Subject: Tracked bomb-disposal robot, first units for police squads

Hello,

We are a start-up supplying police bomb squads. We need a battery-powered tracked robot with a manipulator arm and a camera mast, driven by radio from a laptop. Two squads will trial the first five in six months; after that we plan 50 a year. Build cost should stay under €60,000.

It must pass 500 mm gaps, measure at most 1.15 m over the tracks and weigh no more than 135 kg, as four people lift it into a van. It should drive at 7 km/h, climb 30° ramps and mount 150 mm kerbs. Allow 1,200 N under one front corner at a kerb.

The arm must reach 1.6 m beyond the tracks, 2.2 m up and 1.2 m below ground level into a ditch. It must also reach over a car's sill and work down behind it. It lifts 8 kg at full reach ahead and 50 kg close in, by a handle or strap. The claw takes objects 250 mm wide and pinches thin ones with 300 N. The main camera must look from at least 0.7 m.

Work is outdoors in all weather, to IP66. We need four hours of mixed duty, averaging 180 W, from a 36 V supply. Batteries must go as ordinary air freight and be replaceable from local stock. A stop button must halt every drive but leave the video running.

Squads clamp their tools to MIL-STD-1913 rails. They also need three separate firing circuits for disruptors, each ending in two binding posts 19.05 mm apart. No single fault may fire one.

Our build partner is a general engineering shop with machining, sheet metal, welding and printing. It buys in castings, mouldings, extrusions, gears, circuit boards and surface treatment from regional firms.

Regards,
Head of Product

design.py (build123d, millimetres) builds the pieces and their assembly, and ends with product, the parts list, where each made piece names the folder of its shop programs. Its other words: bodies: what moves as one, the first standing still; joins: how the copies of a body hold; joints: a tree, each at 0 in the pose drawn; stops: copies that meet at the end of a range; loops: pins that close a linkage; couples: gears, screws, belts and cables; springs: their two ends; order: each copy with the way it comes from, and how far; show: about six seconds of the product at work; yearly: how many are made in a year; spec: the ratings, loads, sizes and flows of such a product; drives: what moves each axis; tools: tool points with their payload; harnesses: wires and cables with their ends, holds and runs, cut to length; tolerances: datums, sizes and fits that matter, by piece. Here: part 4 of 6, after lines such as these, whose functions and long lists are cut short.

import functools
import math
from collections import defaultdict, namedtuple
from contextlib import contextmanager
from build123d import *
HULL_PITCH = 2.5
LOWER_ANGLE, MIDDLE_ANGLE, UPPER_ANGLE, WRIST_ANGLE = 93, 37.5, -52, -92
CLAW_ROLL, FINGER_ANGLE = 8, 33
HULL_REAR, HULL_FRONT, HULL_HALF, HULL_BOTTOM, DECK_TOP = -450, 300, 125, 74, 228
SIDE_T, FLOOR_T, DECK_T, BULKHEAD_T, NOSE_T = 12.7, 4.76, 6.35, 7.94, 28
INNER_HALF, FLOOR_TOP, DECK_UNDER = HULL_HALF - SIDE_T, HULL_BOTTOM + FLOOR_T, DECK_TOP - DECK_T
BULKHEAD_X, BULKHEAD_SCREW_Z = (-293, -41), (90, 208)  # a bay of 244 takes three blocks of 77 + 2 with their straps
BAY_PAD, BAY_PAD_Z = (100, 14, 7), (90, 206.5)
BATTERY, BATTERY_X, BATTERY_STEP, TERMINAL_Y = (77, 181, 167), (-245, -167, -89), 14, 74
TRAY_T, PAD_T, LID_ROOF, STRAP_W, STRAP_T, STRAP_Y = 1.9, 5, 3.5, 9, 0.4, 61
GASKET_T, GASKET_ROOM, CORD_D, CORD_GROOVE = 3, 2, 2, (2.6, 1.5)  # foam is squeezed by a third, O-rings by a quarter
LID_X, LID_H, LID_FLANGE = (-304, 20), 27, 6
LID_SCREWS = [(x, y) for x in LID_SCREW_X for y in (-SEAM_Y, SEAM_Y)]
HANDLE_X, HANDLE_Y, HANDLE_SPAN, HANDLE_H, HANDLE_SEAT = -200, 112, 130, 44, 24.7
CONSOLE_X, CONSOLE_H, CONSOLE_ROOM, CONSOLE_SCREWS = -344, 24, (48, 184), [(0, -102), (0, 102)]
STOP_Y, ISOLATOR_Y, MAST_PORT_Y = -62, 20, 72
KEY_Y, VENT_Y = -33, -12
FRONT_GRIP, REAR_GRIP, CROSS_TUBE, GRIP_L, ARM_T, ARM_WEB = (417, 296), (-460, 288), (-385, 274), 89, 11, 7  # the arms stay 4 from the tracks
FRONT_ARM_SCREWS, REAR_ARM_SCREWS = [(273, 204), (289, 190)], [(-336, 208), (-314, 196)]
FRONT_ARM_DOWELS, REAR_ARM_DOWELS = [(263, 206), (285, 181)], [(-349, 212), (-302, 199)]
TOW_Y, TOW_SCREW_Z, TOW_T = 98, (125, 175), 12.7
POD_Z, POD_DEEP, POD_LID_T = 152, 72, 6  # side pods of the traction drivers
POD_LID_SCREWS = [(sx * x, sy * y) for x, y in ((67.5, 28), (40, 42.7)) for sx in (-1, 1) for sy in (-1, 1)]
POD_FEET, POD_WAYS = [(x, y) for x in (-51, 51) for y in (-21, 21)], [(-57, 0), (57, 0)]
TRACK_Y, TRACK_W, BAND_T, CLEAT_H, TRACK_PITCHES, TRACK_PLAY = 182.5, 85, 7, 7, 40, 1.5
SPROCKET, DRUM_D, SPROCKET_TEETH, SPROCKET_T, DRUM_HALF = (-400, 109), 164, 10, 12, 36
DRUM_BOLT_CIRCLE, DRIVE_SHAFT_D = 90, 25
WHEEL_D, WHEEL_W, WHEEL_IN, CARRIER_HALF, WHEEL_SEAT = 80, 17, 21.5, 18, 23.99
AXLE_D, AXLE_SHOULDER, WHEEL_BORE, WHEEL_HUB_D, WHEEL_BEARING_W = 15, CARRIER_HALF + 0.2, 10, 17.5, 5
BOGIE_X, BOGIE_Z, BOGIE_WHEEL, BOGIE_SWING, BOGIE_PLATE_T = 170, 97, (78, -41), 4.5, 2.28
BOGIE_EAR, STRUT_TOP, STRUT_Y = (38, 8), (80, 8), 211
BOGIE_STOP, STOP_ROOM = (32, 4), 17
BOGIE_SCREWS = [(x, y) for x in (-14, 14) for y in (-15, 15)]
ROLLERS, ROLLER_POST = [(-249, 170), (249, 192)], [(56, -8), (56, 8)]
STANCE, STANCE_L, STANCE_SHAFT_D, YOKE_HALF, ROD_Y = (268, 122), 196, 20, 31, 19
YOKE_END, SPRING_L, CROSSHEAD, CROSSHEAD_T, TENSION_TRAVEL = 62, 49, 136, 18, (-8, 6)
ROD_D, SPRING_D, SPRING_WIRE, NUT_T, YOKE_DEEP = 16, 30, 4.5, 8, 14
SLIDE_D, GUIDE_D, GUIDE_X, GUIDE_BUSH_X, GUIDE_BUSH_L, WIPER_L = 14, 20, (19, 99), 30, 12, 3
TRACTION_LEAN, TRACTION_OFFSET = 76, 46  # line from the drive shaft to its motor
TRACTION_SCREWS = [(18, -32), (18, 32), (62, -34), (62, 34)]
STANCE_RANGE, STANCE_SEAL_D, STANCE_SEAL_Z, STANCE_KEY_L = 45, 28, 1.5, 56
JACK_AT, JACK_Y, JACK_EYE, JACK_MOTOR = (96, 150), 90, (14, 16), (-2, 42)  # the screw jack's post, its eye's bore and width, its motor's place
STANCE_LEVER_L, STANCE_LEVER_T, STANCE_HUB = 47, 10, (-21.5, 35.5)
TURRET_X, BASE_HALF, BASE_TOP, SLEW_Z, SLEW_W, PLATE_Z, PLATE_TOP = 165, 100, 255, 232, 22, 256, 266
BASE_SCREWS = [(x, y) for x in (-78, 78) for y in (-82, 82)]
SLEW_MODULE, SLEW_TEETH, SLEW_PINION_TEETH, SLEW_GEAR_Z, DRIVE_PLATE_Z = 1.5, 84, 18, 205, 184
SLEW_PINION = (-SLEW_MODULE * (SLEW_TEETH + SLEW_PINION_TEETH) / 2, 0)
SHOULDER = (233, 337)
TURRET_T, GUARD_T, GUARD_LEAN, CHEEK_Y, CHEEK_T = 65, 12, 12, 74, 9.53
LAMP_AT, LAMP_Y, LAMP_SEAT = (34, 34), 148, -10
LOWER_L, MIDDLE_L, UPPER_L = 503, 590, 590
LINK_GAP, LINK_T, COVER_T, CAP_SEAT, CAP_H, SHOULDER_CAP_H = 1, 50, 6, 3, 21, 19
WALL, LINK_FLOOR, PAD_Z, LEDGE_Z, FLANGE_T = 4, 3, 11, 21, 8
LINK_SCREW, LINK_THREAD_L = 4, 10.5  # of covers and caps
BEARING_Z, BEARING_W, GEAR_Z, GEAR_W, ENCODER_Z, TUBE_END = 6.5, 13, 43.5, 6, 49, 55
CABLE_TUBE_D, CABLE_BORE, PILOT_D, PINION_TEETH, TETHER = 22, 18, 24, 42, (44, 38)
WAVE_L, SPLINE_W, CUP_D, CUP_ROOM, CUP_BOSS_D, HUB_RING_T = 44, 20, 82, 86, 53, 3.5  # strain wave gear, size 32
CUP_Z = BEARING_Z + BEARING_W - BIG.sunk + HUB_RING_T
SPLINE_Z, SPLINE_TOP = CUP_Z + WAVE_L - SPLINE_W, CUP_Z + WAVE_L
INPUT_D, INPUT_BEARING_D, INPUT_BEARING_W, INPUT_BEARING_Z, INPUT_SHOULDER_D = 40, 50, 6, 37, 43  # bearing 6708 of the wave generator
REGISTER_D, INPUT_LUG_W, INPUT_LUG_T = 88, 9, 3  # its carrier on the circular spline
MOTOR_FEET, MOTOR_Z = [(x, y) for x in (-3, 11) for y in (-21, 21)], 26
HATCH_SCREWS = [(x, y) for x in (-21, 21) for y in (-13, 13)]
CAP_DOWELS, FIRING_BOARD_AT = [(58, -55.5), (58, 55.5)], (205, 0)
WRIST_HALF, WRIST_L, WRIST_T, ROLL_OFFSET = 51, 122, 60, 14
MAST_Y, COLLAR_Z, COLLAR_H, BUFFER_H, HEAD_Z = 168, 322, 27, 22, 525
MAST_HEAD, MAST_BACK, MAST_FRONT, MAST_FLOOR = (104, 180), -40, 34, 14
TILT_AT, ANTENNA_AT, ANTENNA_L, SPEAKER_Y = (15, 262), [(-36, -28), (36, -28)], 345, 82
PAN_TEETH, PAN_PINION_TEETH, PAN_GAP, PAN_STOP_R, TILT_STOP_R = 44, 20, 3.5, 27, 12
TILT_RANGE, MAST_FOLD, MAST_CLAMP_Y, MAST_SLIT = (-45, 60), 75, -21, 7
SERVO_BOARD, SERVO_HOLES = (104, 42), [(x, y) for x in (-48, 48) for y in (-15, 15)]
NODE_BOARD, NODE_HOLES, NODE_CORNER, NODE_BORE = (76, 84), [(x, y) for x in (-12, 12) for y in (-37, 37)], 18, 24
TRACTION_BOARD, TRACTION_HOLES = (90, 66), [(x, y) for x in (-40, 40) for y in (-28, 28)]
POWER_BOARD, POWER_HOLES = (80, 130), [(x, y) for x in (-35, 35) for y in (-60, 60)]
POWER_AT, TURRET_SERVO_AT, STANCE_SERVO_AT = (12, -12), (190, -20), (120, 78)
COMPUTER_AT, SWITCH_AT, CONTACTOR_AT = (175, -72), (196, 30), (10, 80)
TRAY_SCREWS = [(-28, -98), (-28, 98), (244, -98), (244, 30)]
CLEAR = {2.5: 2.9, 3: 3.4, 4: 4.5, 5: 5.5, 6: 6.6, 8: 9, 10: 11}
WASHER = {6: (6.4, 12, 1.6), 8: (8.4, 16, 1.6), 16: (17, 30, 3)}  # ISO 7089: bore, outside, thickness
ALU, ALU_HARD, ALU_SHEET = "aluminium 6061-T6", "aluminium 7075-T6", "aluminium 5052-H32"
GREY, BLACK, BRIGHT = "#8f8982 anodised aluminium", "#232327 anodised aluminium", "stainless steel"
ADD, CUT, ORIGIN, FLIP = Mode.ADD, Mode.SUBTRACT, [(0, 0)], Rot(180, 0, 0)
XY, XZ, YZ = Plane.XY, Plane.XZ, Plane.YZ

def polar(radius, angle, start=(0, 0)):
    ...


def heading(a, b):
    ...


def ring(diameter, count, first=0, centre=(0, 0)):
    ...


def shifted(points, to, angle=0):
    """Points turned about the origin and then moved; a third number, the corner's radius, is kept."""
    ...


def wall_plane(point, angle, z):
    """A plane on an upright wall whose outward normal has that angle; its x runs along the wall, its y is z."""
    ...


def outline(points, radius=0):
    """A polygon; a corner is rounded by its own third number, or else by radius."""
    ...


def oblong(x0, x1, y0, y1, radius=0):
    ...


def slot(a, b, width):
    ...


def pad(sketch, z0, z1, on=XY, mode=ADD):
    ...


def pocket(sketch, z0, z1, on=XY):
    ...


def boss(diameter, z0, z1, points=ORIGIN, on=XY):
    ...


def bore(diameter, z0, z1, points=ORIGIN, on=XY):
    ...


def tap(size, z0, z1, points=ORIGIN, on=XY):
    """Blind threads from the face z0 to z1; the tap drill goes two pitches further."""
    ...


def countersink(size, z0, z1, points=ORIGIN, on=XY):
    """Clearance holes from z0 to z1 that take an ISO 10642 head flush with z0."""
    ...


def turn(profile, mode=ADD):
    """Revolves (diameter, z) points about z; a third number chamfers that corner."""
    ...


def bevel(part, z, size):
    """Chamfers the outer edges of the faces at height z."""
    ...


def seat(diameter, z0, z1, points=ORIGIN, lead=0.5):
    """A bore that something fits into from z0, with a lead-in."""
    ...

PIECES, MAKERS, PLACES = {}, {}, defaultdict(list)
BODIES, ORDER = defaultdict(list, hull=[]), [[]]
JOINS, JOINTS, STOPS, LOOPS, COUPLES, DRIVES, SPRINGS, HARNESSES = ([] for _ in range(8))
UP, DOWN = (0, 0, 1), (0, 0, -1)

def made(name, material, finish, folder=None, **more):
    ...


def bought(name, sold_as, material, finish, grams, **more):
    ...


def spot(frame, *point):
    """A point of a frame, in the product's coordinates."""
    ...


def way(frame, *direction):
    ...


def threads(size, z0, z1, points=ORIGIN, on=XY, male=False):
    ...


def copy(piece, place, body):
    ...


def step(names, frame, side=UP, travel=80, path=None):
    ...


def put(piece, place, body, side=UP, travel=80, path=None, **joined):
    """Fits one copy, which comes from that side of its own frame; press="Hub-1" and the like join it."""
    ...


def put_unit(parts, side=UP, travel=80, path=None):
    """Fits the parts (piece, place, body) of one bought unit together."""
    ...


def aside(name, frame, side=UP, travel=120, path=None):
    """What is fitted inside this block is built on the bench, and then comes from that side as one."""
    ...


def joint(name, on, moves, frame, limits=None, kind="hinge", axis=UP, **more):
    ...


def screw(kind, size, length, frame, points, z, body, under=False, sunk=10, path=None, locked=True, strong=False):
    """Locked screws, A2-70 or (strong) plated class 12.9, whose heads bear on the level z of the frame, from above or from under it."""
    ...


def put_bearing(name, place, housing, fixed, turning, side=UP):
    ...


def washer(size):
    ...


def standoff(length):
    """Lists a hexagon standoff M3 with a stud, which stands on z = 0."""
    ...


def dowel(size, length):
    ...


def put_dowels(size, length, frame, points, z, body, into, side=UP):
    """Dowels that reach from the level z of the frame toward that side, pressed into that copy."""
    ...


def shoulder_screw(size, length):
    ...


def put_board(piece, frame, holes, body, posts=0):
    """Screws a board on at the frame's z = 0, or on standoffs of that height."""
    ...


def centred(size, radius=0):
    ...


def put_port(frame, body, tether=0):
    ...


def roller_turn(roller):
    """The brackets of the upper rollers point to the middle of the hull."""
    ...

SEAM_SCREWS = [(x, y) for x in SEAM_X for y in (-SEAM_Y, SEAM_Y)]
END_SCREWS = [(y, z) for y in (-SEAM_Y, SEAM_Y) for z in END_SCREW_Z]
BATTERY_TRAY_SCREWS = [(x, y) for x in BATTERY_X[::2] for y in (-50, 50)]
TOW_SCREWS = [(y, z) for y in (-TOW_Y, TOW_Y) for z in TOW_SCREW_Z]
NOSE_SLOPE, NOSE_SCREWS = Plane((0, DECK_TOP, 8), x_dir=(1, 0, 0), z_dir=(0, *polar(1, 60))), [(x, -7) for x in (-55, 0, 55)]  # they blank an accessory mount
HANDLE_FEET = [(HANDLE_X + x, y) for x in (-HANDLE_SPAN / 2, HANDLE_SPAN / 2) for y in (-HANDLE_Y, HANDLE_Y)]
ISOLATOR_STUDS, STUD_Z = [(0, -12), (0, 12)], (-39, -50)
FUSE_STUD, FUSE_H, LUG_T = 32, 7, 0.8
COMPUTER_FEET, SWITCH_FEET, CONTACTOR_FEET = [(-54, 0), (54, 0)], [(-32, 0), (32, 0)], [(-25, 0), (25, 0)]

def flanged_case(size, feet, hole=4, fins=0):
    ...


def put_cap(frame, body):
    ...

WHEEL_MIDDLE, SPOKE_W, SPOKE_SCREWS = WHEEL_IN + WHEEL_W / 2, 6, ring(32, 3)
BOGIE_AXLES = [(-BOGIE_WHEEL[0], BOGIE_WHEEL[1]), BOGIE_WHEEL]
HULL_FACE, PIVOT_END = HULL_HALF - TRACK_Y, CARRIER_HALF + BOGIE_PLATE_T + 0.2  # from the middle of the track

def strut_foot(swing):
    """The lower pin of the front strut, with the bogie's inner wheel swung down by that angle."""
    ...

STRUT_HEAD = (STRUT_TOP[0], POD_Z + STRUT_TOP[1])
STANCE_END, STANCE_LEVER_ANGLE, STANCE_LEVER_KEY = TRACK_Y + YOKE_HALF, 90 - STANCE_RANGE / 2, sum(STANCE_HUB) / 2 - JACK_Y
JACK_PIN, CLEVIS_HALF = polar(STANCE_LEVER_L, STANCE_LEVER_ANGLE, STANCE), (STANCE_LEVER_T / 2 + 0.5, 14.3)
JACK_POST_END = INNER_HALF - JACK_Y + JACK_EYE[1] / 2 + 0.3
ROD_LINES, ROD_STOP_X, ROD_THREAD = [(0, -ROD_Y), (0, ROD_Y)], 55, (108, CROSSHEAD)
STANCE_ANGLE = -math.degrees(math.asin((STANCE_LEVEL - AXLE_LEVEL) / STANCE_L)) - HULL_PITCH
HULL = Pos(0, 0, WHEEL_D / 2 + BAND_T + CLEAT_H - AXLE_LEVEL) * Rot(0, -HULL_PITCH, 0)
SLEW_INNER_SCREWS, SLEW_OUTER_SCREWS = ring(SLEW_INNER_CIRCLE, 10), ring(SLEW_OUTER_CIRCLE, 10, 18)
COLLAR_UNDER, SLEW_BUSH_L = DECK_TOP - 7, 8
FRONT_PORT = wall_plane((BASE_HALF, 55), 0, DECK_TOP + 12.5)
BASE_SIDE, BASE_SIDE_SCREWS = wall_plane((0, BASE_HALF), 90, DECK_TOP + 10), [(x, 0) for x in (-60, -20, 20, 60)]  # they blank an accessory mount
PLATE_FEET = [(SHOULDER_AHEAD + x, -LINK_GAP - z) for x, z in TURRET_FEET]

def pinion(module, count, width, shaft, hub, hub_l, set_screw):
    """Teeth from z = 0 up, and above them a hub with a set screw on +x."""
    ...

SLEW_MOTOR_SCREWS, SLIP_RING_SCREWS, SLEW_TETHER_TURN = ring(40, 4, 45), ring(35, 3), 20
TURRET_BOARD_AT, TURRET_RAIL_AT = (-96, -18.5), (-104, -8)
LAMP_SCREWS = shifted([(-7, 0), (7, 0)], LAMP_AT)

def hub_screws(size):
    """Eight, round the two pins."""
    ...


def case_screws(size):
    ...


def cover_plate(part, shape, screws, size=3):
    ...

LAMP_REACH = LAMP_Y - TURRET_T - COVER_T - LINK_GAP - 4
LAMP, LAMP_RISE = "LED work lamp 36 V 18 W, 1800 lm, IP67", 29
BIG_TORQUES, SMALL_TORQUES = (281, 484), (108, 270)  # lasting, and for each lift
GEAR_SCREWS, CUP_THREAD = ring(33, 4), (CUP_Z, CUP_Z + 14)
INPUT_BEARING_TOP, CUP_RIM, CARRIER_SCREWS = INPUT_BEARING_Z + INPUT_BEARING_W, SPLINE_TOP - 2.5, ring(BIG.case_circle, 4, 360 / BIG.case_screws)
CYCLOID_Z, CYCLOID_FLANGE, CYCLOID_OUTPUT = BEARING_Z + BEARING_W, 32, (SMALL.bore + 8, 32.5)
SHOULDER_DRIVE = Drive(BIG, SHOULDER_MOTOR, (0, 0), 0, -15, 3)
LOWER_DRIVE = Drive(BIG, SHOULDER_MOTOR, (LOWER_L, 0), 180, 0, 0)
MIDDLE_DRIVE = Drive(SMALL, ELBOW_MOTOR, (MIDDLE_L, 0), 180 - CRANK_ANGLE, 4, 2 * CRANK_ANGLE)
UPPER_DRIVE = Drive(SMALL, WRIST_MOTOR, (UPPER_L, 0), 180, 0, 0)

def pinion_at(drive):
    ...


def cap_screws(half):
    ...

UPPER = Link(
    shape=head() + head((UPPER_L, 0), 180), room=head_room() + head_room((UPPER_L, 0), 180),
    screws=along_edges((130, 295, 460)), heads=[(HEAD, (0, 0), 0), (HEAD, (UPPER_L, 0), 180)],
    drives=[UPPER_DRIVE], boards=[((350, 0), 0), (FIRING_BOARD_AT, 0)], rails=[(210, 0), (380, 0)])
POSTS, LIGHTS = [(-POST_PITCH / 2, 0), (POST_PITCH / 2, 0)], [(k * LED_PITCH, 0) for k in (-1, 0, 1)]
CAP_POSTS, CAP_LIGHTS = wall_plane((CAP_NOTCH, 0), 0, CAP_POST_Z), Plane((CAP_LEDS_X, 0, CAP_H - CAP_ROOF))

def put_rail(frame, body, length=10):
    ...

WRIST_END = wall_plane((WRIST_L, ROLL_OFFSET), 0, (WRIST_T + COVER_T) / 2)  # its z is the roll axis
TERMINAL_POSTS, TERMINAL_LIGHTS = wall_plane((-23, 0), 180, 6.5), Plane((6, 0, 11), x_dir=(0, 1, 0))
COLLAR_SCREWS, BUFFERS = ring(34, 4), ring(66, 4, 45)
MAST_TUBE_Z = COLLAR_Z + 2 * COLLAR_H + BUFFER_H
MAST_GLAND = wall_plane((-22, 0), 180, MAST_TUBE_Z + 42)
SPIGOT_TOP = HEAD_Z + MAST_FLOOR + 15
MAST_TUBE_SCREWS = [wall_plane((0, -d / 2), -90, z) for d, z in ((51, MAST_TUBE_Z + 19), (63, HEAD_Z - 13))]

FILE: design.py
@made("Mast tube", ALU, BLACK)
def make_mast_tube():
    with BuildPart() as part:
        turn([(0, MAST_TUBE_Z), (51, MAST_TUBE_Z, 0.5), (51, MAST_TUBE_Z + 30), (46, MAST_TUBE_Z + 30), (46, HEAD_Z - 27), (51, HEAD_Z - 27), (63, HEAD_Z - 20),
              (63, HEAD_Z - PAN_GAP, 0.5), (38, HEAD_Z - PAN_GAP), (38, HEAD_Z - 1.5), (24.95, HEAD_Z - 1.5), (24.95, SPIGOT_TOP, 0.5), (18, SPIGOT_TOP),
              (18, MAST_TUBE_Z + 26), (0, MAST_TUBE_Z + 26)])
        bore(4, HEAD_Z - PAN_GAP, HEAD_Z - PAN_GAP - 8, [(-PAN_STOP_R, 0)])  # stop pin
        for on in MAST_TUBE_SCREWS:
            tap(4, 1, -8, on=on)
        tap(5, MAST_TUBE_Z, MAST_TUBE_Z + 12, COLLAR_SCREWS)
        pocket(centred((30, 20)), 0, 3, MAST_GLAND)
        bore(12, 0, -22, on=MAST_GLAND)
    return part.part


@made("Pan gear", "brass C360", "brass")
def make_pan_gear():
    return pinion(1, PAN_TEETH, 6, 25, 35, 8, 4)


@made("Pan pinion", "brass C360", "brass")
def make_pan_pinion():
    return pinion(1, PAN_PINION_TEETH, 6, 6, 15, 8, 3)


SMALL_WORM = "brushless worm gear motor 36 V 6 W, 15 rpm, 1.5 N m, self-locking, Hall sensors"
WORM_FACE_SCREWS, WORM_SIDE_SCREWS = [(-20, -7), (-20, 7)], [(-12, -13), (-24, -13)]


@bought("Mast motor", SMALL_WORM, "zinc alloy", "zinc alloy", 85, threads=threads(3, 0, -6, WORM_FACE_SCREWS))
def make_mast_motor():
    with BuildPart() as part:
        pad(oblong(-29, 10, -12, 12, 3), 0, -20)
        bore(6.1, 0, -12)
        bore(3, 0, -6, WORM_FACE_SCREWS)
        bore(CLEAR[3], -12, 12, WORM_SIDE_SCREWS, XZ)
    return part.part


@bought("Mast motor shaft", SMALL_WORM, "steel", "steel", 6)
def make_mast_motor_shaft():  # round where the seal runs, with a flat beyond it
    with BuildPart() as part:
        boss(5.98, -12, 15)
        pocket(oblong(2.5, 4, -3, 3), 7.5, 15)
    return part.part


# The head's frame: x to the robot's left, y up from its underside, z forward from the pan axis.
HEAD_WALL, PAN_MOTOR_Y = MAST_BACK + 6, MAST_FLOOR + 15.2
PAN_PINION = math.sqrt(((PAN_TEETH + PAN_PINION_TEETH) / 2) ** 2 - (HEAD_WALL + 12) ** 2), HEAD_WALL + 12
PAN_MOTOR_SCREWS = [(PAN_PINION[0] + x, PAN_MOTOR_Y - z) for x, z in WORM_SIDE_SCREWS]
HEAD_SCREWS = [(x, y) for x in (-47.5, 47.5) for y in (5.5, 174.5)]
HEAD_BOARD_AT, RADIO_AT, RADIO_FEET = (0, 96), (0, 154), [(-33, 0), (33, 0)]
MAST_CHEEK_SCREWS, SPEAKER_SCREWS = [(-12, 160), (20, 160)], ring(84, 4, 45, (0, SPEAKER_Y))
HEAD_GLAND = (0, -10)


@made("Mast head", ALU, BLACK)
def make_mast_head():
    half, top = MAST_HEAD[0] / 2, MAST_HEAD[1]
    with BuildPart() as part:
        pad(outline([(-half, 0), (half, 0), (half, top, 3), (-half, top, 3)]), MAST_BACK, MAST_FRONT)
        bevel(part, MAST_BACK, 2)
        pocket(oblong(5 - half, half - 5, MAST_FLOOR, top - 5, 10), MAST_FRONT, HEAD_WALL)
        pocket(outline([(-1, MAST_BACK - 1), (10, MAST_BACK - 1), (-1, MAST_BACK + 10)]), -half, half, YZ)  # bevelled heel
        bore(28, 0, -MAST_FLOOR, on=XZ)
        bore(4, 0, -8, [(0, PAN_STOP_R)], XZ)  # stop pin
        bore(10, -top, 6 - top, ANTENNA_AT, XZ)
        bore(12, -top, 6 - top, [HEAD_GLAND], XZ)
        for side in (-1, 1):
            bore(4, side * half, side * (half - 5), [(y, z) for z, y in MAST_CHEEK_SCREWS], YZ)
            for y in range(63, 94, 10):
                pocket(slot((y, -26), (y, 22), 7), side * half, side * (half - 1.5), YZ)
        tap(3, MAST_FRONT, MAST_FRONT - 8, HEAD_SCREWS)
        bore(3, MAST_BACK, HEAD_WALL, PAN_MOTOR_SCREWS + shifted(NODE_HOLES, HEAD_BOARD_AT, 90) + shifted(RADIO_FEET, RADIO_AT))
    return part.part


@made("Mast head cover", ALU, BLACK)
def make_mast_head_cover():
    with BuildPart() as part:
        cover_plate(part, oblong(-MAST_HEAD[0] / 2, MAST_HEAD[0] / 2, 0, MAST_HEAD[1], 3.5), HEAD_SCREWS)
        bore(62, 0, COVER_T, [(0, SPEAKER_Y)])
        bore(14, 0, COVER_T, [RADIO_AT])
        bore(3, 0, COVER_T, SPEAKER_SCREWS + shifted(HATCH_SCREWS, RADIO_AT))
    return part.part


@bought("Loudspeaker", "weatherproof loudspeaker with microphone 92 mm, 8 ohm 5 W", "ABS", "#2c2c30 plastic", 160)
def make_loudspeaker():
    with BuildPart() as part:
        turn([(0, -14), (36, -14), (60, -4), (60, 0), (94, 0), (94, 5, 1), (76, 5), (74, 13), (52, 19), (22, 22), (20, 24), (0, 24)])
        bore(CLEAR[3], 0, 5, ring(84, 4, 45))
    return part.part


@bought("Radio", "COFDM radio and audio module 2.4 GHz with a diplexed GNSS receiver, 24 V 8 W", "aluminium", "aluminium", 120)
def make_radio():
    return flanged_case((56, 30, 18), RADIO_FEET, 3)


@bought("Antenna", "dual-band rod antenna 2.4 GHz and GNSS L1, 50 ohm, stud mount M10", "PA6", "black plastic", 70, threads=threads(10, 0, -5, male=True))
def make_antenna():
    with BuildPart() as part:
        turn([(0, -5), (10, -5), (10, 0), (16, 0), (16, 30), (14, 32), (14, ANTENNA_L - 18), (16, ANTENNA_L - 17), (16, ANTENNA_L, 2), (0, ANTENNA_L)])
    return part.part


MAST_CHEEK_FRONT = [(36, 148), (36, 190), (TILT_AT[0] + 30, TILT_AT[1] + 14)]
MAST_CHEEK_LEAN = heading(*MAST_CHEEK_FRONT[1:])
HOOD_SCREWS = [wall_plane(polar(run, lean, start), lean - 90, DECK_T / 2)  # they blank the threads for a rain hood
               for start, lean, run in ((MAST_CHEEK_FRONT[0], 90, 11), (MAST_CHEEK_FRONT[1], MAST_CHEEK_LEAN, 4), (MAST_CHEEK_FRONT[1], MAST_CHEEK_LEAN, 39))]


@made("Mast cheek", ALU, BLACK)
def make_mast_cheek():
    x, y = TILT_AT
    with BuildPart() as part:
        pad(outline([(-22, 148), *MAST_CHEEK_FRONT, (x - 14, y + 14), (-22, 195)], 7), 0, DECK_T)
        bore(6, 0, DECK_T, [TILT_AT])
        bore(4, 0, DECK_T, [(x + TILT_STOP_R, y)])  # stop pin
        bore(CLEAR[4], 0, DECK_T, MAST_CHEEK_SCREWS)
        bore(3, -y, -y - 14, [(x, DECK_T / 2)], XZ)
        for on in HOOD_SCREWS:
            tap(3, 0, -7, on=on)
    return part.part


# The camera pod's frame lies as the head's, on the tilt axis.
CAMERA_POD, POD_BACK, POD_FRONT = [(51, 22), (-51, 22), (-51, -20), (-26, -42), (26, -42), (51, -20)], -17, 54
POD_FACE_SCREWS, ZOOM_AT, ZOOM_SCREWS, LEDS = [(-24, 18), (24, 18), (-22, -38), (22, -38)], (0, -10), [(x, y) for x in (-13, 13) for y in (-23, 3)], [(-34, 1), (34, 1)]


POD_GROOVE = 3


def tilt_stop_groove():  # the cheeks' pins end the tilt 2 degrees beyond its range
    low, high = TILT_RANGE
    with BuildSketch() as sketch:
        with BuildLine():
            path = CenterArc((0, 0), TILT_STOP_R, 88 + low, high - low + 4, mode=Mode.PRIVATE)
        SlotArc(path, 4.4)
    return sketch.sketch


@made("Camera pod", ALU, BLACK)
def make_camera_pod():
    with BuildPart() as part:
        pad(outline(CAMERA_POD, 8), POD_BACK, POD_FRONT)
        bevel(part, POD_BACK, 3)
        pocket(outline([(45, 14), (-45, 14), (-45, -17), (-24, -34), (24, -34), (45, -17)], 6.5), POD_FRONT, POD_BACK + 5)
        pocket(oblong(-45, -30, -19, 19, 6.5), POD_FRONT, POD_BACK + 5)
        tap(3, POD_FRONT, POD_FRONT - 8, POD_FACE_SCREWS)
        bore(12, -45, -51, on=YZ)  # seal
        for side in (-1, 1):
            pocket(tilt_stop_groove(), side * 51, side * (51 - POD_GROOVE), YZ)
            for y in (-12, -5, 2, 9):  # cooling grooves
                pocket(slot((y, 25), (y, 47), 3.6), side * 51, side * (51 - POD_GROOVE), YZ)
        countersink(3, -51, -45, [(y, -x) for x, y in WORM_FACE_SCREWS], YZ)
        bore(5, 45, 51, on=YZ)
        bore(12, POD_BACK, POD_BACK + 5)
    return part.part


@made("Camera face", ALU, BLACK)
def make_camera_face():
    with BuildPart() as part:
        cover_plate(part, outline(CAMERA_POD, 8), POD_FACE_SCREWS)
        bore(30.2, 0, COVER_T, [ZOOM_AT])
        bore(20.2, 0, COVER_T, LEDS)
        bore(CLEAR[3], 0, COVER_T, ZOOM_SCREWS)
    return part.part


ZOOM_CAMERA = "Ethernet zoom camera block with two LED lamps, 24 V 9 W, front IP67"


@bought("Mast camera", ZOOM_CAMERA, "aluminium", "#15151c plastic", 170, threads=threads(3, 0, -6, ZOOM_SCREWS))
def make_mast_camera():
    with BuildPart() as part:
        pad(oblong(-18, 18, -28, 8, 3), 0, -28)
        pad(slot(*LEDS, 21), 0, -4)
        boss(30, 0, 10, [ZOOM_AT])
        seat(22, 10, 7, [ZOOM_AT], lead=1.5)
        bore(3, 0, -6, ZOOM_SCREWS)
    return part.part


@bought("Mast lamp", ZOOM_CAMERA, "PC", "chrome", 5)
def make_mast_lamp():
    with BuildPart() as part:
        turn([(0, 0), (20, 0), (20, 9), (16, 9), (6, 5), (0, 5)])
    return part.part


# ================================================================ assembly: hull
def flank(side, y, at=(0, 0), angle=0):
    """A frame on the right (-1) or left (1) side, y from the middle: z outward, x at that angle above the forward direction."""
    return HULL * Pos(at[0], side * y, at[1]) * XZ.location * Rot(0, 0, angle) * (FLIP if side > 0 else Pos())


def upright(y):
    """x forward, y up, z to the right, at that place across the hull."""
    return HULL * Pos(0, y, 0) * XZ.location


def level(z, at=(0, 0), angle=0):
    return HULL * Pos(*at, z) * Rot(0, 0, angle)


def side_screws(kind, size, length, side, y, points, inside=False):
    return screw(kind, size, length, upright(side * y), points, 0, "hull", under=(side > 0) != inside)


def pod_frame(side):
    return HULL * Pos(0, side * HULL_HALF, POD_Z) * Rot(0, 0, 90 + 90 * side) * XZ.location


SIDES, BOGIE_STOPS, OUTER_WHEELS = {-1: "right", 1: "left"}, {}, defaultdict(list)
SIDE_PLATES = {side: f"{word.title()} side plate-1" for side, word in SIDES.items()}
TRAY_TOP = FLOOR_TOP + DECK_T
CONSOLE = level(DECK_TOP + CONSOLE_H, (CONSOLE_X, 0))
SLEW = level(0, (TURRET_X, 0))


def seal_seams(piece, *others):
    JOINS.extend([piece, other, "glue"] for other in others)  # screws hold these seams; this is flange sealant, which a knife parts


def fit_wheel_bearings(frame, carrier, on, name):
    for end in (frame, frame * FLIP):
        put_bearing("Wheel bearing", end * Pos(0, 0, CARRIER_HALF - WHEEL_BEARING_W), carrier, on, name)


def put_wheel(end, body, roller=False):
    wheel = put("Roller wheel" if roller else "Road wheel", end * Pos(0, 0, WHEEL_MIDDLE), body, travel=40)
    put_cap(end * Pos(0, 0, WHEEL_IN + WHEEL_W), body)
    if roller:
        screw("button", 3, 6, end, SPOKE_SCREWS, WHEEL_IN + WHEEL_W, body)
    return wheel


def fit_wheels(frame, on, name, side, spoke, runs=True):
    """A live axle with its inner wheel, which runs on the track unless the lowered stance lifts it off. The outer wheel follows the track."""
    put("Axle", frame, name)
    wheel = put_wheel(frame * Rot(0, 0, spoke) * FLIP, name)
    OUTER_WHEELS[side].append((frame * Rot(0, 0, spoke), name, on == "hull"))
    joint(name, on, name, frame, axis=(0, 0, side))
    if runs:
        number = (3 + side) // 2
        COUPLES.append({"follows": name, "drive": f"{SIDES[side]} track", "between": [wheel, f"Sprocket-{number}"], "belt": f"Track-{number}"})


def fit_side(side):
    """A side plate with all that is screwed to it from inside."""
    word = SIDES[side]
    plate = put(f"{word.title()} side plate", upright(side * INNER_HALF), "hull")
    put("Stance bush", flank(side, HULL_HALF, STANCE), "hull", press=plate)
    put("Stance seal", flank(side, INNER_HALF + STANCE_SEAL_Z, STANCE), "hull", DOWN, press=plate)
    case, shaft = flank(side, INNER_HALF, SPROCKET, TRACTION_LEAN), flank(side, INNER_HALF, SPROCKET)
    motor, _, output = put_unit([("Traction motor", case, "hull"), ("Traction brake", case, "hull"), ("Traction motor shaft", shaft, f"{word} sprocket")], DOWN, 120)
    screw("sunk", 6, 20, case, TRACTION_SCREWS, SIDE_T, "hull")
    seal_seams(motor, plate)
    joint(f"{word} track", "hull", f"{word} sprocket", flank(side, TRACK_Y, SPROCKET), axis=(0, 0, side))
    DRIVES.append({"joint": f"{word} track", "by": [motor, output], "rated": 32, "peak": 56, "speed": 1500, "brake": True})  # 8 km/h
    if side > 0:
        seal_seams(put("Jack post", upright(INNER_HALF) * Pos(*JACK_AT), "hull"), plate)
        screw("sunk", 10, 20, flank(side, HULL_HALF, JACK_AT), ORIGIN, 0, "hull", strong=True)  # 25 kN keep the flange shut under 134 N m
    for x in (-BOGIE_X, BOGIE_X):
        pivot = put("Bogie pivot", flank(side, TRACK_Y, (x, BOGIE_Z)), "hull")
        side_screws("cap", 10, 20, side, INNER_HALF, [(x, BOGIE_Z)], inside=True)
        stop = (x + math.copysign(BOGIE_STOP[0], x), BOGIE_Z + BOGIE_STOP[1])
        BOGIE_STOPS[side, x] = put("Bogie stop", flank(side, TRACK_Y, stop), "hull")
        side_screws("cap", 10, 25, side, INNER_HALF, [stop], inside=True)
        seal_seams(plate, pivot, BOGIE_STOPS[side, x])
    fit_handles(side)
    for at, end in zip(ROLLERS, ("rear", "front")):
        frame = flank(side, TRACK_Y, at, roller_turn(at))
        with aside(f"{word} {end} roller unit", frame):
            bracket = put("Roller bracket", frame, "hull")
            fit_wheel_bearings(frame, bracket, "hull", f"{word} {end} roller")
            fit_wheels(frame, "hull", f"{word} {end} roller", side, 95 + roller_turn(at))
        screw("cap", 6, 25, frame, ROLLER_POST, HULL_FACE - SIDE_T, "hull", under=True)
        seal_seams(bracket, plate)


def fit_handles(side):
    for piece, grip, screws, dowels in (("Front handle arm", FRONT_GRIP, FRONT_ARM_SCREWS, FRONT_ARM_DOWELS),
                                        ("Rear handle arm", REAR_GRIP, REAR_ARM_SCREWS, REAR_ARM_DOWELS)):
        put_dowels(5, 18, upright(side * HULL_HALF), dowels, 8 * side, "hull", SIDE_PLATES[side], (0, 0, -side))
        seal_seams(put(piece, upright(side * (HULL_HALF + ARM_T / 2)), "hull", (0, 0, -side)), SIDE_PLATES[side])
        for at in screws:
            put(washer(8), flank(side, INNER_HALF, at) * FLIP, "hull", travel=20)
        side_screws("button", 8, 25, side, INNER_HALF - WASHER[8][2], screws, inside=True)
        put("Grip", flank(side, HULL_HALF + ARM_T, grip), "hull")
        side_screws("button", 8, 25, side, HULL_HALF, [grip], inside=True)


def fit_stance_drive():
    """Shaft, lever and jack are joined on the bench; the shaft enters its bush as the jack's eye goes onto its post."""
    joint("stance", "hull", "stance", upright(0) * Pos(*STANCE), (0, STANCE_RANGE))  # the tracks follow and the tensioners give 4 mm; they are drawn rigid
    shaft, lever = (upright(y) * Pos(*STANCE) * Rot(0, 0, STANCE_ANGLE) for y in (0, JACK_Y))
    case, clevis = (upright(JACK_Y) * Pos(*at) * Rot(0, 0, heading(JACK_AT, JACK_PIN)) for at in (JACK_AT, JACK_PIN))
    with aside("stance shaft with jack", shaft, UP, 350):
        name = put("Stance shaft", shaft, "stance")
        put("Stance key", shaft * Pos(6.5, 0, STANCE_LEVER_KEY), "stance", (1, 0, 0), press=name)
        arm = put("Stance lever", lever, "stance", DOWN, 180)
        screw("set", 6, 12, lever * YZ.location, [(0, STANCE_HUB[1] - 12)], 0.02 - STANCE_SHAFT_D / 2 - 12, "stance", under=True)
        put("Lever bush", clevis * Pos(0, 0, -STANCE_LEVER_T / 2), "stance", press=arm)
        parts = put_unit([("Stance motor", case, "stance jack"), ("Stance motor output", clevis, "stance jack rod")], (-1, 0, 0), 40)
        put(shoulder_screw(10, 20), clevis * Pos(0, 0, -CLEVIS_HALF[0]), "stance jack rod")
    put_cap(upright(INNER_HALF) * Pos(*JACK_AT, JACK_POST_END), "hull")
    joint("stance jack", "hull", "stance jack", case)
    joint("stance jack rod", "stance jack", "stance jack rod", clevis, kind="slide", axis=(1, 0, 0))
    LOOPS.append({"between": ["stance jack rod", "stance"], "at": spot(clevis, 0, 0, 0), "axis": way(clevis, *UP)})
    DRIVES.append({"joint": "stance", "by": parts, "rated": 260, "peak": 340, "speed": 8, "brake": True})  # the brake is the self-locking screw


def fit_hull():
    fit_side(1)
    fit_stance_drive()
    for x, facing in zip(BULKHEAD_X, (0, 180)):
        wall = put("Bulkhead", HULL * Pos(x - BULKHEAD_T / 2, 0, 0) * YZ.location, "hull", (-1, 0, 0))
        for z in BAY_PAD_Z:
            put("Bay pad", HULL * wall_plane(polar(BULKHEAD_T / 2, facing, (x, 0)), facing, z).location, "hull", travel=20, glue=wall)
    side_screws("sunk", 4, 20, 1, HULL_HALF, [(x, z) for x in BULKHEAD_X for z in BULKHEAD_SCREW_Z])
    with aside("right side", upright(0), UP, 250):
        fit_side(-1)
    side_screws("sunk", 4, 20, -1, HULL_HALF, [(x, z) for x in BULKHEAD_X for z in BULKHEAD_SCREW_Z])
    with aside("floor with electronics", HULL, DOWN, 120):
        seal_seams(put("Floor", level(HULL_BOTTOM), "hull"), *SIDE_PLATES.values())
        put("Battery tray", level(FLOOR_TOP), "hull")
        screw("sunk", 2.5, 6, HULL, BATTERY_TRAY_SCREWS, FLOOR_TOP + TRAY_T, "hull")
        put("Electronics tray", level(FLOOR_TOP), "hull")
        screw("button", 3, 10, HULL, TRAY_SCREWS, TRAY_TOP, "hull")
        put_board("Power board", level(TRAY_TOP, POWER_AT), POWER_HOLES, "hull", 6)
        for at in (STANCE_SERVO_AT, TURRET_SERVO_AT):
            put_board("Servo board", level(TRAY_TOP, at), SERVO_HOLES, "hull", 6)
        for piece, at, feet in (("Computer", COMPUTER_AT, COMPUTER_FEET), ("Network switch", SWITCH_AT, SWITCH_FEET), ("Contactor", CONTACTOR_AT, CONTACTOR_FEET)):
            put(piece, level(TRAY_TOP, at), "hull")
            screw("button", 4, 8, level(TRAY_TOP, at), feet, 2, "hull")
    screw("sunk", 5, 16, HULL, SEAM_SCREWS, HULL_BOTTOM, "hull", under=True)
    for side in SIDES:
        pod = pod_frame(side)
        seal_seams(put("Driver pod", pod, "hull"), SIDE_PLATES[side])
        screw("cap", 5, 20, pod, POD_FEET, 9, "hull")
        put_board("Traction board", pod * Pos(0, 0, 9) * Rot(0, 0, 90 - 90 * side), TRACTION_HOLES, "hull", 6)


def close_hull():
    """The end seals lie on milled edges. Floor, deck and sides are set flush against a plate, and their sealant fills the four butts."""
    for piece, lug, frame in (("Nose panel", "Towing hook", HULL * Pos(HULL_FRONT, 0, 0)),
            ("Rear panel", "Towing eye", HULL * Pos(HULL_REAR, 0, 0) * Rot(0, 0, 180))):
        panel = frame * YZ.location
        with aside(piece.lower() + " with lugs", panel, UP, 160):
            name = put(piece, panel, "hull")
            put("Panel seal", panel, "hull", DOWN)
            for y in (-TOW_Y, TOW_Y):
                seal_seams(put(lug, frame * Pos(8, y, 0) * XZ.location, "hull", (1, 0, 0)), name)
            screw("sunk", 6, 16, panel, TOW_SCREWS, 0, "hull", under=True)
        screw("cap", 5, 16, panel, END_SCREWS, 8, "hull")
    screw("button", 4, 6, PLACES["Nose panel"][0] * NOSE_SLOPE.location, NOSE_SCREWS, 0, "hull")
    put("Vent", panel * Pos(0, 195, 4), "hull")
    for side in SIDES:
        lid = pod_frame(side) * Pos(0, 0, POD_DEEP)
        with aside(f"{SIDES[side]} pod lid with seal", lid):
            name = put("Pod lid", lid, "hull")
            put("Pod seal", lid, "hull", DOWN)
        screw("cap", 3, 12, lid, POD_LID_SCREWS, POD_LID_T, "hull")
        put("Badge", lid * Pos(0, 0, POD_LID_T), "hull", glue=name)
    lid = level(DECK_TOP)
    with aside("lid with handles", lid):
        name = put("Battery lid", lid, "hull")
        put("Lid gasket", lid * Pos(0, 0, GASKET_ROOM - GASKET_T), "hull", DOWN, glue=name)
        put("Battery pad", lid * Pos(BATTERY_X[1], 0, LID_H - LID_ROOF - PAD_T), "hull", DOWN, glue=name)
        for y in (-HANDLE_Y, HANDLE_Y):
            put("Lid handle", lid * Pos(HANDLE_X, y, LID_FLANGE) * XZ.location, "hull", (0, 1, 0))
        screw("cap", 4, 30, lid, HANDLE_FEET, LID_FLANGE + HANDLE_SEAT, "hull", sunk=20)
    screw("cap", 5, 25, lid, LID_SCREWS, LID_FLANGE, "hull", locked=False)


def fit_bogie(side, end, swing):
    """end: -1 rear, 1 front. swing: how far the gas strut has pushed the inner wheel down."""
    name = f"{SIDES[side]} {'front' if end > 0 else 'rear'} bogie"
    frame = flank(side, TRACK_Y, (end * BOGIE_X, BOGIE_Z), end * swing) * Rot(0, 0, 90 + 90 * side)
    with aside(name + " unit", frame):
        bogie = put("Bogie", frame, name)
        put("Bogie bush", frame * Pos(0, 0, -CARRIER_HALF) * FLIP, name, press=bogie)
        axles = [(frame * Pos(*at), f"{name} wheel {k}") for k, at in enumerate(BOGIE_AXLES, 1)]
        for axle, wheel in axles:
            fit_wheel_bearings(axle, bogie, name, wheel)
        put("Bogie plate", frame * Pos(0, 0, CARRIER_HALF), name)
        screw("button", 4, 10, frame, BOGIE_SCREWS, CARRIER_HALF + BOGIE_PLATE_T, name)
        joint(name, "hull", name, frame, (-BOGIE_SWING - swing, BOGIE_SWING - swing), axis=(0, 0, -side * end))
        for axle, wheel in axles:
            fit_wheels(axle, name, wheel, side, 40 + 25 * len(PLACES["Axle"]), runs=end < 0)
    put_cap(frame * Pos(0, 0, PIVOT_END), "hull")
    top, foot = ((end * x, z) for x, z in (STRUT_HEAD, strut_foot(swing)))
    upper, lower = (flank(side, STRUT_Y, at, heading(top, foot)) for at in (top, foot))
    pins = [(flank(side, HULL_HALF + POD_DEEP + POD_LID_T, top), "hull"), (flank(side, TRACK_Y + CARRIER_HALF + BOGIE_PLATE_T, foot), name)]
    for pin, body in pins:
        put(washer(6), pin, body)
    put_unit([("Gas strut", upper, name + " strut"), ("Gas strut rod", lower, name + " rod")])
    for pin, body in pins:
        put(shoulder_screw(8, 12), pin * Pos(0, 0, WASHER[6][2]), body)
    joint(name + " strut", "hull", name + " strut", upper)
    joint(name + " rod", name + " strut", name + " rod", lower, kind="slide", axis=(1, 0, 0))
    LOOPS.append({"between": [name + " rod", name], "at": spot(lower, 0, 0, 0), "axis": way(lower, *UP)})
    STOPS.extend({"joint": name, "at": limit - swing, "between": [bogie, BOGIE_STOPS[side, end * BOGIE_X]]} for limit in (-BOGIE_SWING, BOGIE_SWING))


def fit_rod_guide(name, line, yoke):
    end = GUIDE_X[1]
    with aside(name, line):
        guide = put("Rod guide", line, "stance", press=yoke)
        put("Guide bush", line * Pos(0, 0, GUIDE_BUSH_X), "stance", DOWN, press=guide)
        put("Guide bush", line * Pos(0, 0, end - WIPER_L - GUIDE_BUSH_L), "stance", press=guide)
        put("Rod seal", line * Pos(0, 0, end - WIPER_L), "stance", press=guide)
    return guide

def fit_idler(side):
    """The stance arm: a keyed yoke in which two sprung rods push the idler into the track."""
    word = SIDES[side]
    arm, slider = flank(side, TRACK_Y, STANCE, STANCE_ANGLE), f"{word} tensioner"
    put("Stance spacer", arm, "stance", travel=100)
    put("Stance key", arm * Pos(6.5, 0, 0), "stance", (1, 0, 0), 20, press="Stance shaft-1")
    yoke_frame = arm * (FLIP if side > 0 else Pos())
    axle = arm * Pos(STANCE_L, 0, 0)
    joint(slider, "stance", slider, axle, TENSION_TRAVEL, "slide", (1, 0, 0))
    with aside(f"{word} stance arm", arm):
        carrier = put("Idler carrier", axle, slider)
        for _, z in ROD_LINES:
            line = arm * Pos(0, 0, z) * YZ.location
            with aside(f"{word} rod {z}", line, DOWN, 40):
                rod = put("Tension rod", line, slider, press=carrier)
                put("Tension nut with thread lock", line * Pos(0, 0, YOKE_END + SPRING_L + WASHER[ROD_D][2]), slider)
            spring_seat = put(washer(ROD_D), line * Pos(0, 0, YOKE_END + SPRING_L), slider, DOWN, 100)
            spring = put("Tension spring", line * Pos(0, 0, YOKE_END), slider, DOWN, 100)
            SPRINGS.append({"copy": spring, "from": ["stance", spot(line, 0, 0, YOKE_END)], "to": [slider, spot(line, 0, 0, YOKE_END + SPRING_L)]})
        with aside(f"{word} yoke with guides", yoke_frame, (-1, 0, 0)):
            yoke = put("Idler yoke", yoke_frame, "stance")
            guides = {z: fit_rod_guide(f"{word} guide {z}", yoke_frame * Pos(0, 0, z) * YZ.location * Rot(0, 0, 180), yoke) for _, z in ROD_LINES}
        stops = screw("button", 6, 8, yoke_frame * XZ.location, [(ROD_STOP_X, -side * z) for _, z in ROD_LINES], YOKE_DEEP, "stance")  # tips run free in the waists
        meeting = [spring_seat, guides[-side * ROD_Y]], [rod, stops[-1]]
        STOPS.extend({"joint": slider, "at": limit, "between": pair} for limit, pair in zip(TENSION_TRAVEL, meeting))
        fit_wheel_bearings(axle, carrier, slider, f"{word} idler")
        fit_wheels(axle, slider, f"{word} idler", side, 60)
    put("Shaft cap", arm * Pos(0, 0, YOKE_HALF), "stance")
    screw("sunk", 8, 20, arm, ORIGIN, YOKE_HALF + 6, "stance")


def fit_running_gear(side):
    """With the spring nuts run back to the carrier, the idler slides in freely by 5 and the belt has 9 of slack. It goes on from the side with
    the drive wheel, until its lugs meet the inner wheels; no lug passes over a wheel. The outer wheels close it in, and the nuts tension it."""
    word = SIDES[side]
    hub, body = flank(side, TRACK_Y, SPROCKET), f"{word} sprocket"
    fit_bogie(side, -1, HULL_PITCH)
    fit_bogie(side, 1, BOGIE_SWING)
    fit_idler(side)
    put("Drive key", hub * Pos(8.5, 0, 0), body, (1, 0, 0), 20, press=BODIES[body][0])
    with aside(f"{word} track with drive wheel", hub):
        put("Drive wheel", hub * FLIP, body)
        put("Sprocket", hub, body)
        put("Drive wheel", hub, body)
        screw("cap", 6, 40, hub, ring(DRUM_BOLT_CIRCLE, 4, 22.5), DRUM_HALF - 15, body)
        ORDER[-1].append({"put": [copy("Track", upright(side * TRACK_Y), "hull")], "in_place": "wound"})  # the slack belt is laid round the loose wheel
    put("Shaft cap", hub * Pos(0, 0, DRUM_HALF - 8), body)
    screw("sunk", 8, 20, hub, ORIGIN, DRUM_HALF - 2, body)
    for wheel in OUTER_WHEELS[side]:
        put_wheel(*wheel)


# ================================================================ assembly: turret and arm
def link_frame(at, angle, side):
    return flank(side, LINK_GAP, at, angle)


LOWER_ELBOW = polar(LOWER_L, LOWER_ANGLE, SHOULDER)
UPPER_ELBOW = polar(MIDDLE_L, MIDDLE_ANGLE, LOWER_ELBOW)
TURRET, LOWER_LINK = link_frame(SHOULDER, 0, -1), link_frame(SHOULDER, LOWER_ANGLE, 1)
MIDDLE_LINK, UPPER_LINK = link_frame(LOWER_ELBOW, MIDDLE_ANGLE, -1), link_frame(UPPER_ELBOW, UPPER_ANGLE, 1)
WRIST = link_frame(polar(UPPER_L, UPPER_ANGLE, UPPER_ELBOW), WRIST_ANGLE, -1)
ROLL = WRIST * WRIST_END.location
ROLLED = ROLL * Rot(0, 0, CLAW_ROLL)
CLAW = ROLLED * Plane((0, 0, 0), x_dir=(0, 0, 1), z_dir=(0, 1, 0)).location
CHEEK, TURRET_BOARD = upright(CHEEK_Y) * Pos(*SHOULDER), TURRET * Pos(*TURRET_BOARD_AT, FLANGE_T) * Rot(0, 0, 90)
LAMP_ROOTS = {-1: TURRET * Pos(*LAMP_AT, TURRET_T + COVER_T) * Rot(90, 180, 0), 1: CHEEK * Pos(*LAMP_AT, -CHEEK_T) * Rot(-90, 0, 0)}


def lamp_frame(side):
    return LAMP_ROOTS[side] * Pos(0, LAMP_REACH, LAMP_SEAT + LAMP_RISE) * Rot(0, 0, 90 - 90 * side) * YZ.location


def meshing(line, count, mate_count, mate_angle=0):
    """The angle at which a gear meshes with its mate, seen from which it lies in the direction of line."""
    return line + 180 + 180 / count + (line - mate_angle) * mate_count / count


def put_encoder(frame, shaft, fixed, turning, side=UP):
    _, rotor = put_unit([("Encoder", frame, fixed), ("Encoder ring", frame, turning)], side)
    JOINS.append([rotor, shaft, "glue"])  # removable retaining compound


def fit_deck():
    deck = put("Deck", level(DECK_UNDER), "hull")
    base = put("Turret base", SLEW, "hull")
    put("Slew pinion bush", SLEW * Pos(*SLEW_PINION, COLLAR_UNDER), "hull", DOWN, press=base)
    seal_seams(deck, base, "Console-1", *SIDE_PLATES.values())
    put_port(SLEW * FRONT_PORT.location, "hull")
    screw("button", 4, 6, SLEW * BASE_SIDE.location, BASE_SIDE_SCREWS, 0, "hull")
    step([copy("Pillar", SLEW * Pos(*p), "hull") for p in BASE_SCREWS], SLEW, DOWN)
    screw("cap", 6, 40, SLEW, BASE_SCREWS, BASE_TOP - 8, "hull")
    put_unit([("Slewing outer ring", SLEW * Pos(0, 0, SLEW_Z), "hull"), ("Slewing inner ring", SLEW * Pos(0, 0, SLEW_Z), "turret")])
    screw("cap", 5, 25, SLEW, SLEW_OUTER_SCREWS, SLEW_Z + SLEW_W - 5.4, "hull")
    put("Turret seal", SLEW * Pos(0, 0, BASE_TOP - 3), "hull", glue=base)
    with aside("turret", SLEW):
        seal_seams(put("Turret plate", SLEW, "turret"), put("Turret housing", TURRET, "turret", (0, 1, 0)))
        screw("sunk", 6, 20, SLEW, PLATE_FEET, PLATE_Z, "turret", under=True)
    gear = put("Slew gear", SLEW * Pos(0, 0, SLEW_GEAR_Z), "turret", DOWN)
    screw("cap", 5, 40, SLEW, SLEW_INNER_SCREWS, SLEW_Z - 8, "turret", under=True)
    plate = SLEW * Pos(0, 0, DRIVE_PLATE_Z)
    with aside("slew drive", SLEW, DOWN):
        put("Slew drive plate", plate, "hull")
        case = plate * Pos(*SLEW_PINION)
        shaft = case * Rot(0, 0, meshing(180, SLEW_PINION_TEETH, SLEW_TEETH))
        motor, _, output = put_unit([("Turret motor", case, "hull"), ("Turret brake", case, "hull"), ("Turret motor shaft", shaft, "turret pinion")], DOWN)
        screw("sunk", 5, 12, case, SLEW_MOTOR_SCREWS, DECK_T, "hull")
        # The pinion slides over its key by hand, so no force passes through the gearhead; retaining compound fills the 0.04 of play.
        small = put("Slew pinion", shaft * Pos(0, 0, SLEW_GEAR_Z - DRIVE_PLATE_Z - 0.5), "turret pinion", glue=output)
        _, rotor = put_unit([("Turret slip ring", plate, "hull"), ("Turret slip ring rotor", plate, "turret")], DOWN)
        JOINS.append([rotor, gear, "glue"])  # removable retaining compound
        screw("cap", 3, 8, plate, SLIP_RING_SCREWS, -3, "hull", under=True)
        tether = plate * Pos(0, 0, DECK_T) * Rot(0, 0, SLEW_TETHER_TURN)
        put(standoff(6), tether * Pos(*TETHER), "hull")
        put_encoder(tether * Pos(0, 0, 4), gear, "hull", "turret")
        screw("button", 3, 6, tether, [TETHER], 6.8, "hull")
    screw("cap", 6, 16, plate, BASE_SCREWS, 0, "hull", under=True)
    joint("turret", "hull", "turret", SLEW * Pos(0, 0, SLEW_Z), (-360, 360))
    joint("turret pinion", "hull", "turret pinion", shaft)
    COUPLES.append({"follows": "turret pinion", "drive": "turret", "ratio": -SLEW_TEETH / SLEW_PINION_TEETH, "between": [small, gear]})
    DRIVES.append({"joint": "turret", "by": [motor, output], "rated": 130, "peak": 200, "speed": 28, "brake": True})
    with aside("console with switches", CONSOLE):
        put("Console", CONSOLE * Pos(0, 0, -CONSOLE_H), "hull")
        put("Emergency stop button", CONSOLE * Pos(0, STOP_Y), "hull")
        put("Panel nut", CONSOLE * Pos(0, STOP_Y), "hull", DOWN)
        put("Isolator switch", CONSOLE * Pos(0, ISOLATOR_Y), "hull", DOWN)
        put("Isolator knob", CONSOLE * Pos(0, ISOLATOR_Y), "hull")
        for at in shifted(ISOLATOR_STUDS, (0, ISOLATOR_Y)):
            put("Terminal nut", CONSOLE * Pos(*at, STUD_Z[0] - LUG_T) * FLIP, "hull", travel=20)
        for piece, y in (("Arming key switch", KEY_Y), ("Vent", VENT_Y), ("Mast socket", MAST_PORT_Y)):
            put(piece, CONSOLE * Pos(0, y), "hull")
    screw("cap", 5, 20, CONSOLE, CONSOLE_SCREWS, 14 - CONSOLE_H, "hull")


PitchAxis = namedtuple("PitchAxis", "name drive link link_body other other_body outward limits rated peak")
PITCH_AXES = [
    PitchAxis("shoulder", SHOULDER_DRIVE, LOWER_LINK, "lower link", TURRET, "turret", False, (LOWER_ANGLE - 180, LOWER_ANGLE + 20), *BIG_TORQUES),
    PitchAxis("lower elbow", LOWER_DRIVE, LOWER_LINK, "lower link", MIDDLE_LINK, "middle link", True,
         (MIDDLE_ANGLE - LOWER_ANGLE - 170, MIDDLE_ANGLE - LOWER_ANGLE + 170), *BIG_TORQUES),
    PitchAxis("upper elbow", MIDDLE_DRIVE, MIDDLE_LINK, "middle link", UPPER_LINK, "upper link", True,
         (MIDDLE_ANGLE - UPPER_ANGLE - 170, MIDDLE_ANGLE - UPPER_ANGLE + 170), *SMALL_TORQUES),
    PitchAxis("wrist pitch", UPPER_DRIVE, UPPER_LINK, "upper link", WRIST, "wrist", True,
         (WRIST_ANGLE - UPPER_ANGLE - 180, WRIST_ANGLE - UPPER_ANGLE + 180), 70, 160)]
FITTED = {}  # the copies of each pitch axis that its wires go to


def drive_frame(axis):
    return axis.link * Pos(*axis.drive.at) * Rot(0, 0, axis.drive.turn)


def motor_frame(axis):
    return drive_frame(axis) * Pos(*pinion_at(axis.drive)) * Rot(0, 0, axis.drive.motor_angle)


def fit_drive(axis, shell):
    """Builds a pitch drive into its link, on the bench."""
    d, size, name, fixed, turning = axis.drive, axis.drive.size, axis.name, axis.link_body, axis.other_body
    frame, out = drive_frame(axis), axis.other * Pos(0, 0, -2 * LINK_GAP) * FLIP
    put(f"{size.name} seal", frame * Pos(0, 0, 0.5 - size.sunk), fixed, DOWN, press=shell)
    bearing, case = frame * Pos(0, 0, BEARING_Z - size.sunk), frame * Rot(0, 0, d.pinion_angle)
    put_unit([(f"{size.name} bearing outer ring", bearing, fixed), (f"{size.name} bearing inner ring", bearing, turning)], travel=100)
    with aside(f"{name} hub with dowels", out, DOWN, 100):  # the bare hub lies on a ring anvil while its dowels are pressed in
        hub = put(f"{size.name} hub", out, turning, DOWN)
        for p in ring(size.pin_circle, 2):
            put(dowel(5, 40 if size.sunk else 35), out * Pos(*p, -8 - size.sunk), turning, DOWN, press=hub)
    if size.sunk:
        put("Bearing sleeve", frame, fixed)
        put("Hub ring", out * Pos(0, 0, CUP_Z - HUB_RING_T), turning)
    _, output, fast = put_unit([(f"{size.name} reducer case", case, fixed), (f"{size.name} reducer output", out, turning),
                                (f"{size.name} reducer input", frame, name + " gear")])
    if size.sunk:
        screw("cap", size.screw, 30, case, case_screws(size), SPLINE_TOP, fixed, strong=True)  # 8 kN each: friction carries 960 N m
        with aside(f"{name} input bearing with carrier", case):  # the outer ring is pressed to its shoulder with retaining compound, which holds 4 kN
            carrier = put("Input bearing carrier", case, fixed)
            put_bearing("Input bearing", case * Pos(0, 0, INPUT_BEARING_Z), carrier, fixed, name + " gear")
        screw("button", 3, 8, case, CARRIER_SCREWS, SPLINE_TOP + INPUT_LUG_T, fixed)
    else:
        screw("cap", size.screw, 20, case, case_screws(size), CYCLOID_FLANGE, fixed)
        for p in ring(size.case_circle, 4):
            put(dowel(4, 20), case * Pos(*p, LEDGE_Z - 9), fixed, press=shell)
    gear = put(f"{size.name} gear", frame * Pos(0, 0, GEAR_Z), name + " gear")
    screw("button", 3, 8, frame, GEAR_SCREWS, GEAR_Z + 3, name + " gear")
    shaft = frame * Pos(*pinion_at(d)) * Rot(0, 0, meshing(d.pinion_angle, PINION_TEETH, size.teeth))
    motor, brake, rotor = put_unit([(f"{d.motor.name} motor", motor_frame(axis), fixed), (f"{d.motor.name} brake", motor_frame(axis), fixed),
                                    (f"{d.motor.name} motor shaft", shaft, name + " pinion")])
    screw("cap", 4, 10, motor_frame(axis), MOTOR_FEET, PAD_Z + 4, fixed)
    small = put("Joint pinion", shaft * Pos(0, 0, GEAR_Z), name + " pinion", glue=rotor)  # keyed; retaining compound keeps it on
    put(standoff(30), frame * Pos(*TETHER, LEDGE_Z), fixed)
    put_encoder(frame * Pos(0, 0, ENCODER_Z), hub, fixed, turning)
    screw("button", 3, 6, frame, [TETHER], ENCODER_Z + 2.8, fixed)
    joint(name, *((fixed, turning) if axis.outward else (turning, fixed)), bearing, axis.limits)
    joint(name + " gear", fixed, name + " gear", frame * Pos(0, 0, GEAR_Z))
    joint(name + " pinion", fixed, name + " pinion", shaft * Pos(0, 0, GEAR_Z))
    COUPLES.append({"follows": name + " gear", "drive": name, "ratio": -size.ratio if axis.outward else size.ratio, "between": [fast, output], "unit": True})
    COUPLES.append({"follows": name + " pinion", "drive": name + " gear", "ratio": -size.teeth / PINION_TEETH, "between": [small, gear]})
    speed = 4000 * 6 / (d.motor.ratio * size.teeth / PINION_TEETH * size.ratio)
    DRIVES.append({"joint": name, "by": [motor, rotor], "rated": axis.rated, "peak": axis.peak, "speed": int(speed), "brake": True})
    FITTED[name] |= {"motor": motor, "brake": brake, "encoder": f"Encoder-{len(PLACES['Encoder'])}"}


def build_link(piece, link, frame, axes):
    shell = put(piece, frame, piece.lower())
    for axis, (at, angle) in zip(axes, link.boards):
        on = frame * Pos(*at, PAD_Z) * Rot(0, 0, angle)
        FITTED[axis.name] = {"shell": shell, "on": on, "board": put_board("Servo board", on, SERVO_HOLES, piece.lower())}
        fit_drive(axis, shell)


def bolt_hub(axis):
    """Friction carries the peak torque, with 25 kN in each M8 and 13 kN in each M6; the pins share a bump."""
    size = axis.drive.size
    if size.sunk:
        put("Hub ring", axis.other * Pos(0, 0, size.sunk + FLANGE_T), axis.other_body)
    length, under = (50, size.sunk + FLANGE_T + HUB_RING_T) if size.sunk else (40, FLANGE_T)
    screw("cap", size.bolt, length, axis.other, hub_screws(size), under, axis.other_body, strong=True)


def put_hatch(piece, frame, body, shell):
    seal_seams(put(piece, frame, body, travel=20), shell)
    screw("button", 3, 6, frame, HATCH_SCREWS, TRAY_T, body)


def cap_frames(link, frame):
    return [frame * Pos(*at, LINK_T + CAP_SEAT) * Rot(0, 0, angle) for _, at, angle in link.heads]


FIRING_BOARD, WRIST_TOP = UPPER_LINK * Pos(*FIRING_BOARD_AT, PAD_Z), WRIST * Pos(0, 0, WRIST_T + COVER_T)
FIRING_POINTS = {**{f"Firing cap-{k}": (cap * CAP_POSTS.location, cap * CAP_LIGHTS.location) for k, cap in enumerate(cap_frames(UPPER, UPPER_LINK), 1)},
                 "Terminal cap-1": (WRIST_TOP * TERMINAL_POSTS.location, WRIST_TOP * TERMINAL_LIGHTS.location)}


def fit_firing_point(cap, body):
    posts, lights = FIRING_POINTS[cap]
    for p in POSTS:
        put_unit([(piece, posts * Pos(*p), body) for piece in ("Post insulator", "Binding post")], travel=15)
    put("Firing indicator", lights, body, DOWN, 30, glue=cap)


def close_link(word, link, frame, caps):
    """The cover closes the trough to a box, so its screws carry the link's torsion when the claw is pushed sideways."""
    body, shell, places = f"{word.lower()} link", f"{word} link-1", cap_frames(link, frame)
    put_dowels(3, 16, frame, link.dowels, LINK_T - 7, body, shell)
    with aside(f"{word.lower()} cover with caps", frame, UP, 40):
        cover = put(f"{word} cover", frame * Pos(0, 0, LINK_T), body)
        fitted = [put(piece, place, body, travel=30) for piece, place in zip(caps, places)]
        for cap in filter(FIRING_POINTS.get, fitted):
            fit_firing_point(cap, body)
    seal_seams(cover, shell, *fitted)
    screw("cap", LINK_SCREW, 12, frame, link.screws, LINK_T + 3, body, strong=True)
    for (half, *_), place in zip(link.heads, places):
        screw("cap", LINK_SCREW, 25, place, cap_screws(half), 13, body, strong=True)
    for at in link.rails:
        put_rail(frame * Pos(*at, LINK_T + COVER_T) * Rot(0, 0, link.heads[0][2]), body)


def put_lamp(side):
    put("Lamp bracket", LAMP_ROOTS[side], "turret", (0, 1, 0))
    screw("sunk", 5, 16, *((CHEEK, LAMP_SCREWS, 0) if side > 0 else (TURRET, LAMP_SCREWS, TURRET_T)), "turret", under=side < 0)
    put_unit([("Lamp", lamp_frame(side), "turret"), ("Lamp lens", lamp_frame(side), "turret")], (0, 1, 0))
    screw("button", 6, 16, lamp_frame(side) * XZ.location, ORIGIN, LAMP_RISE + 6, "turret")
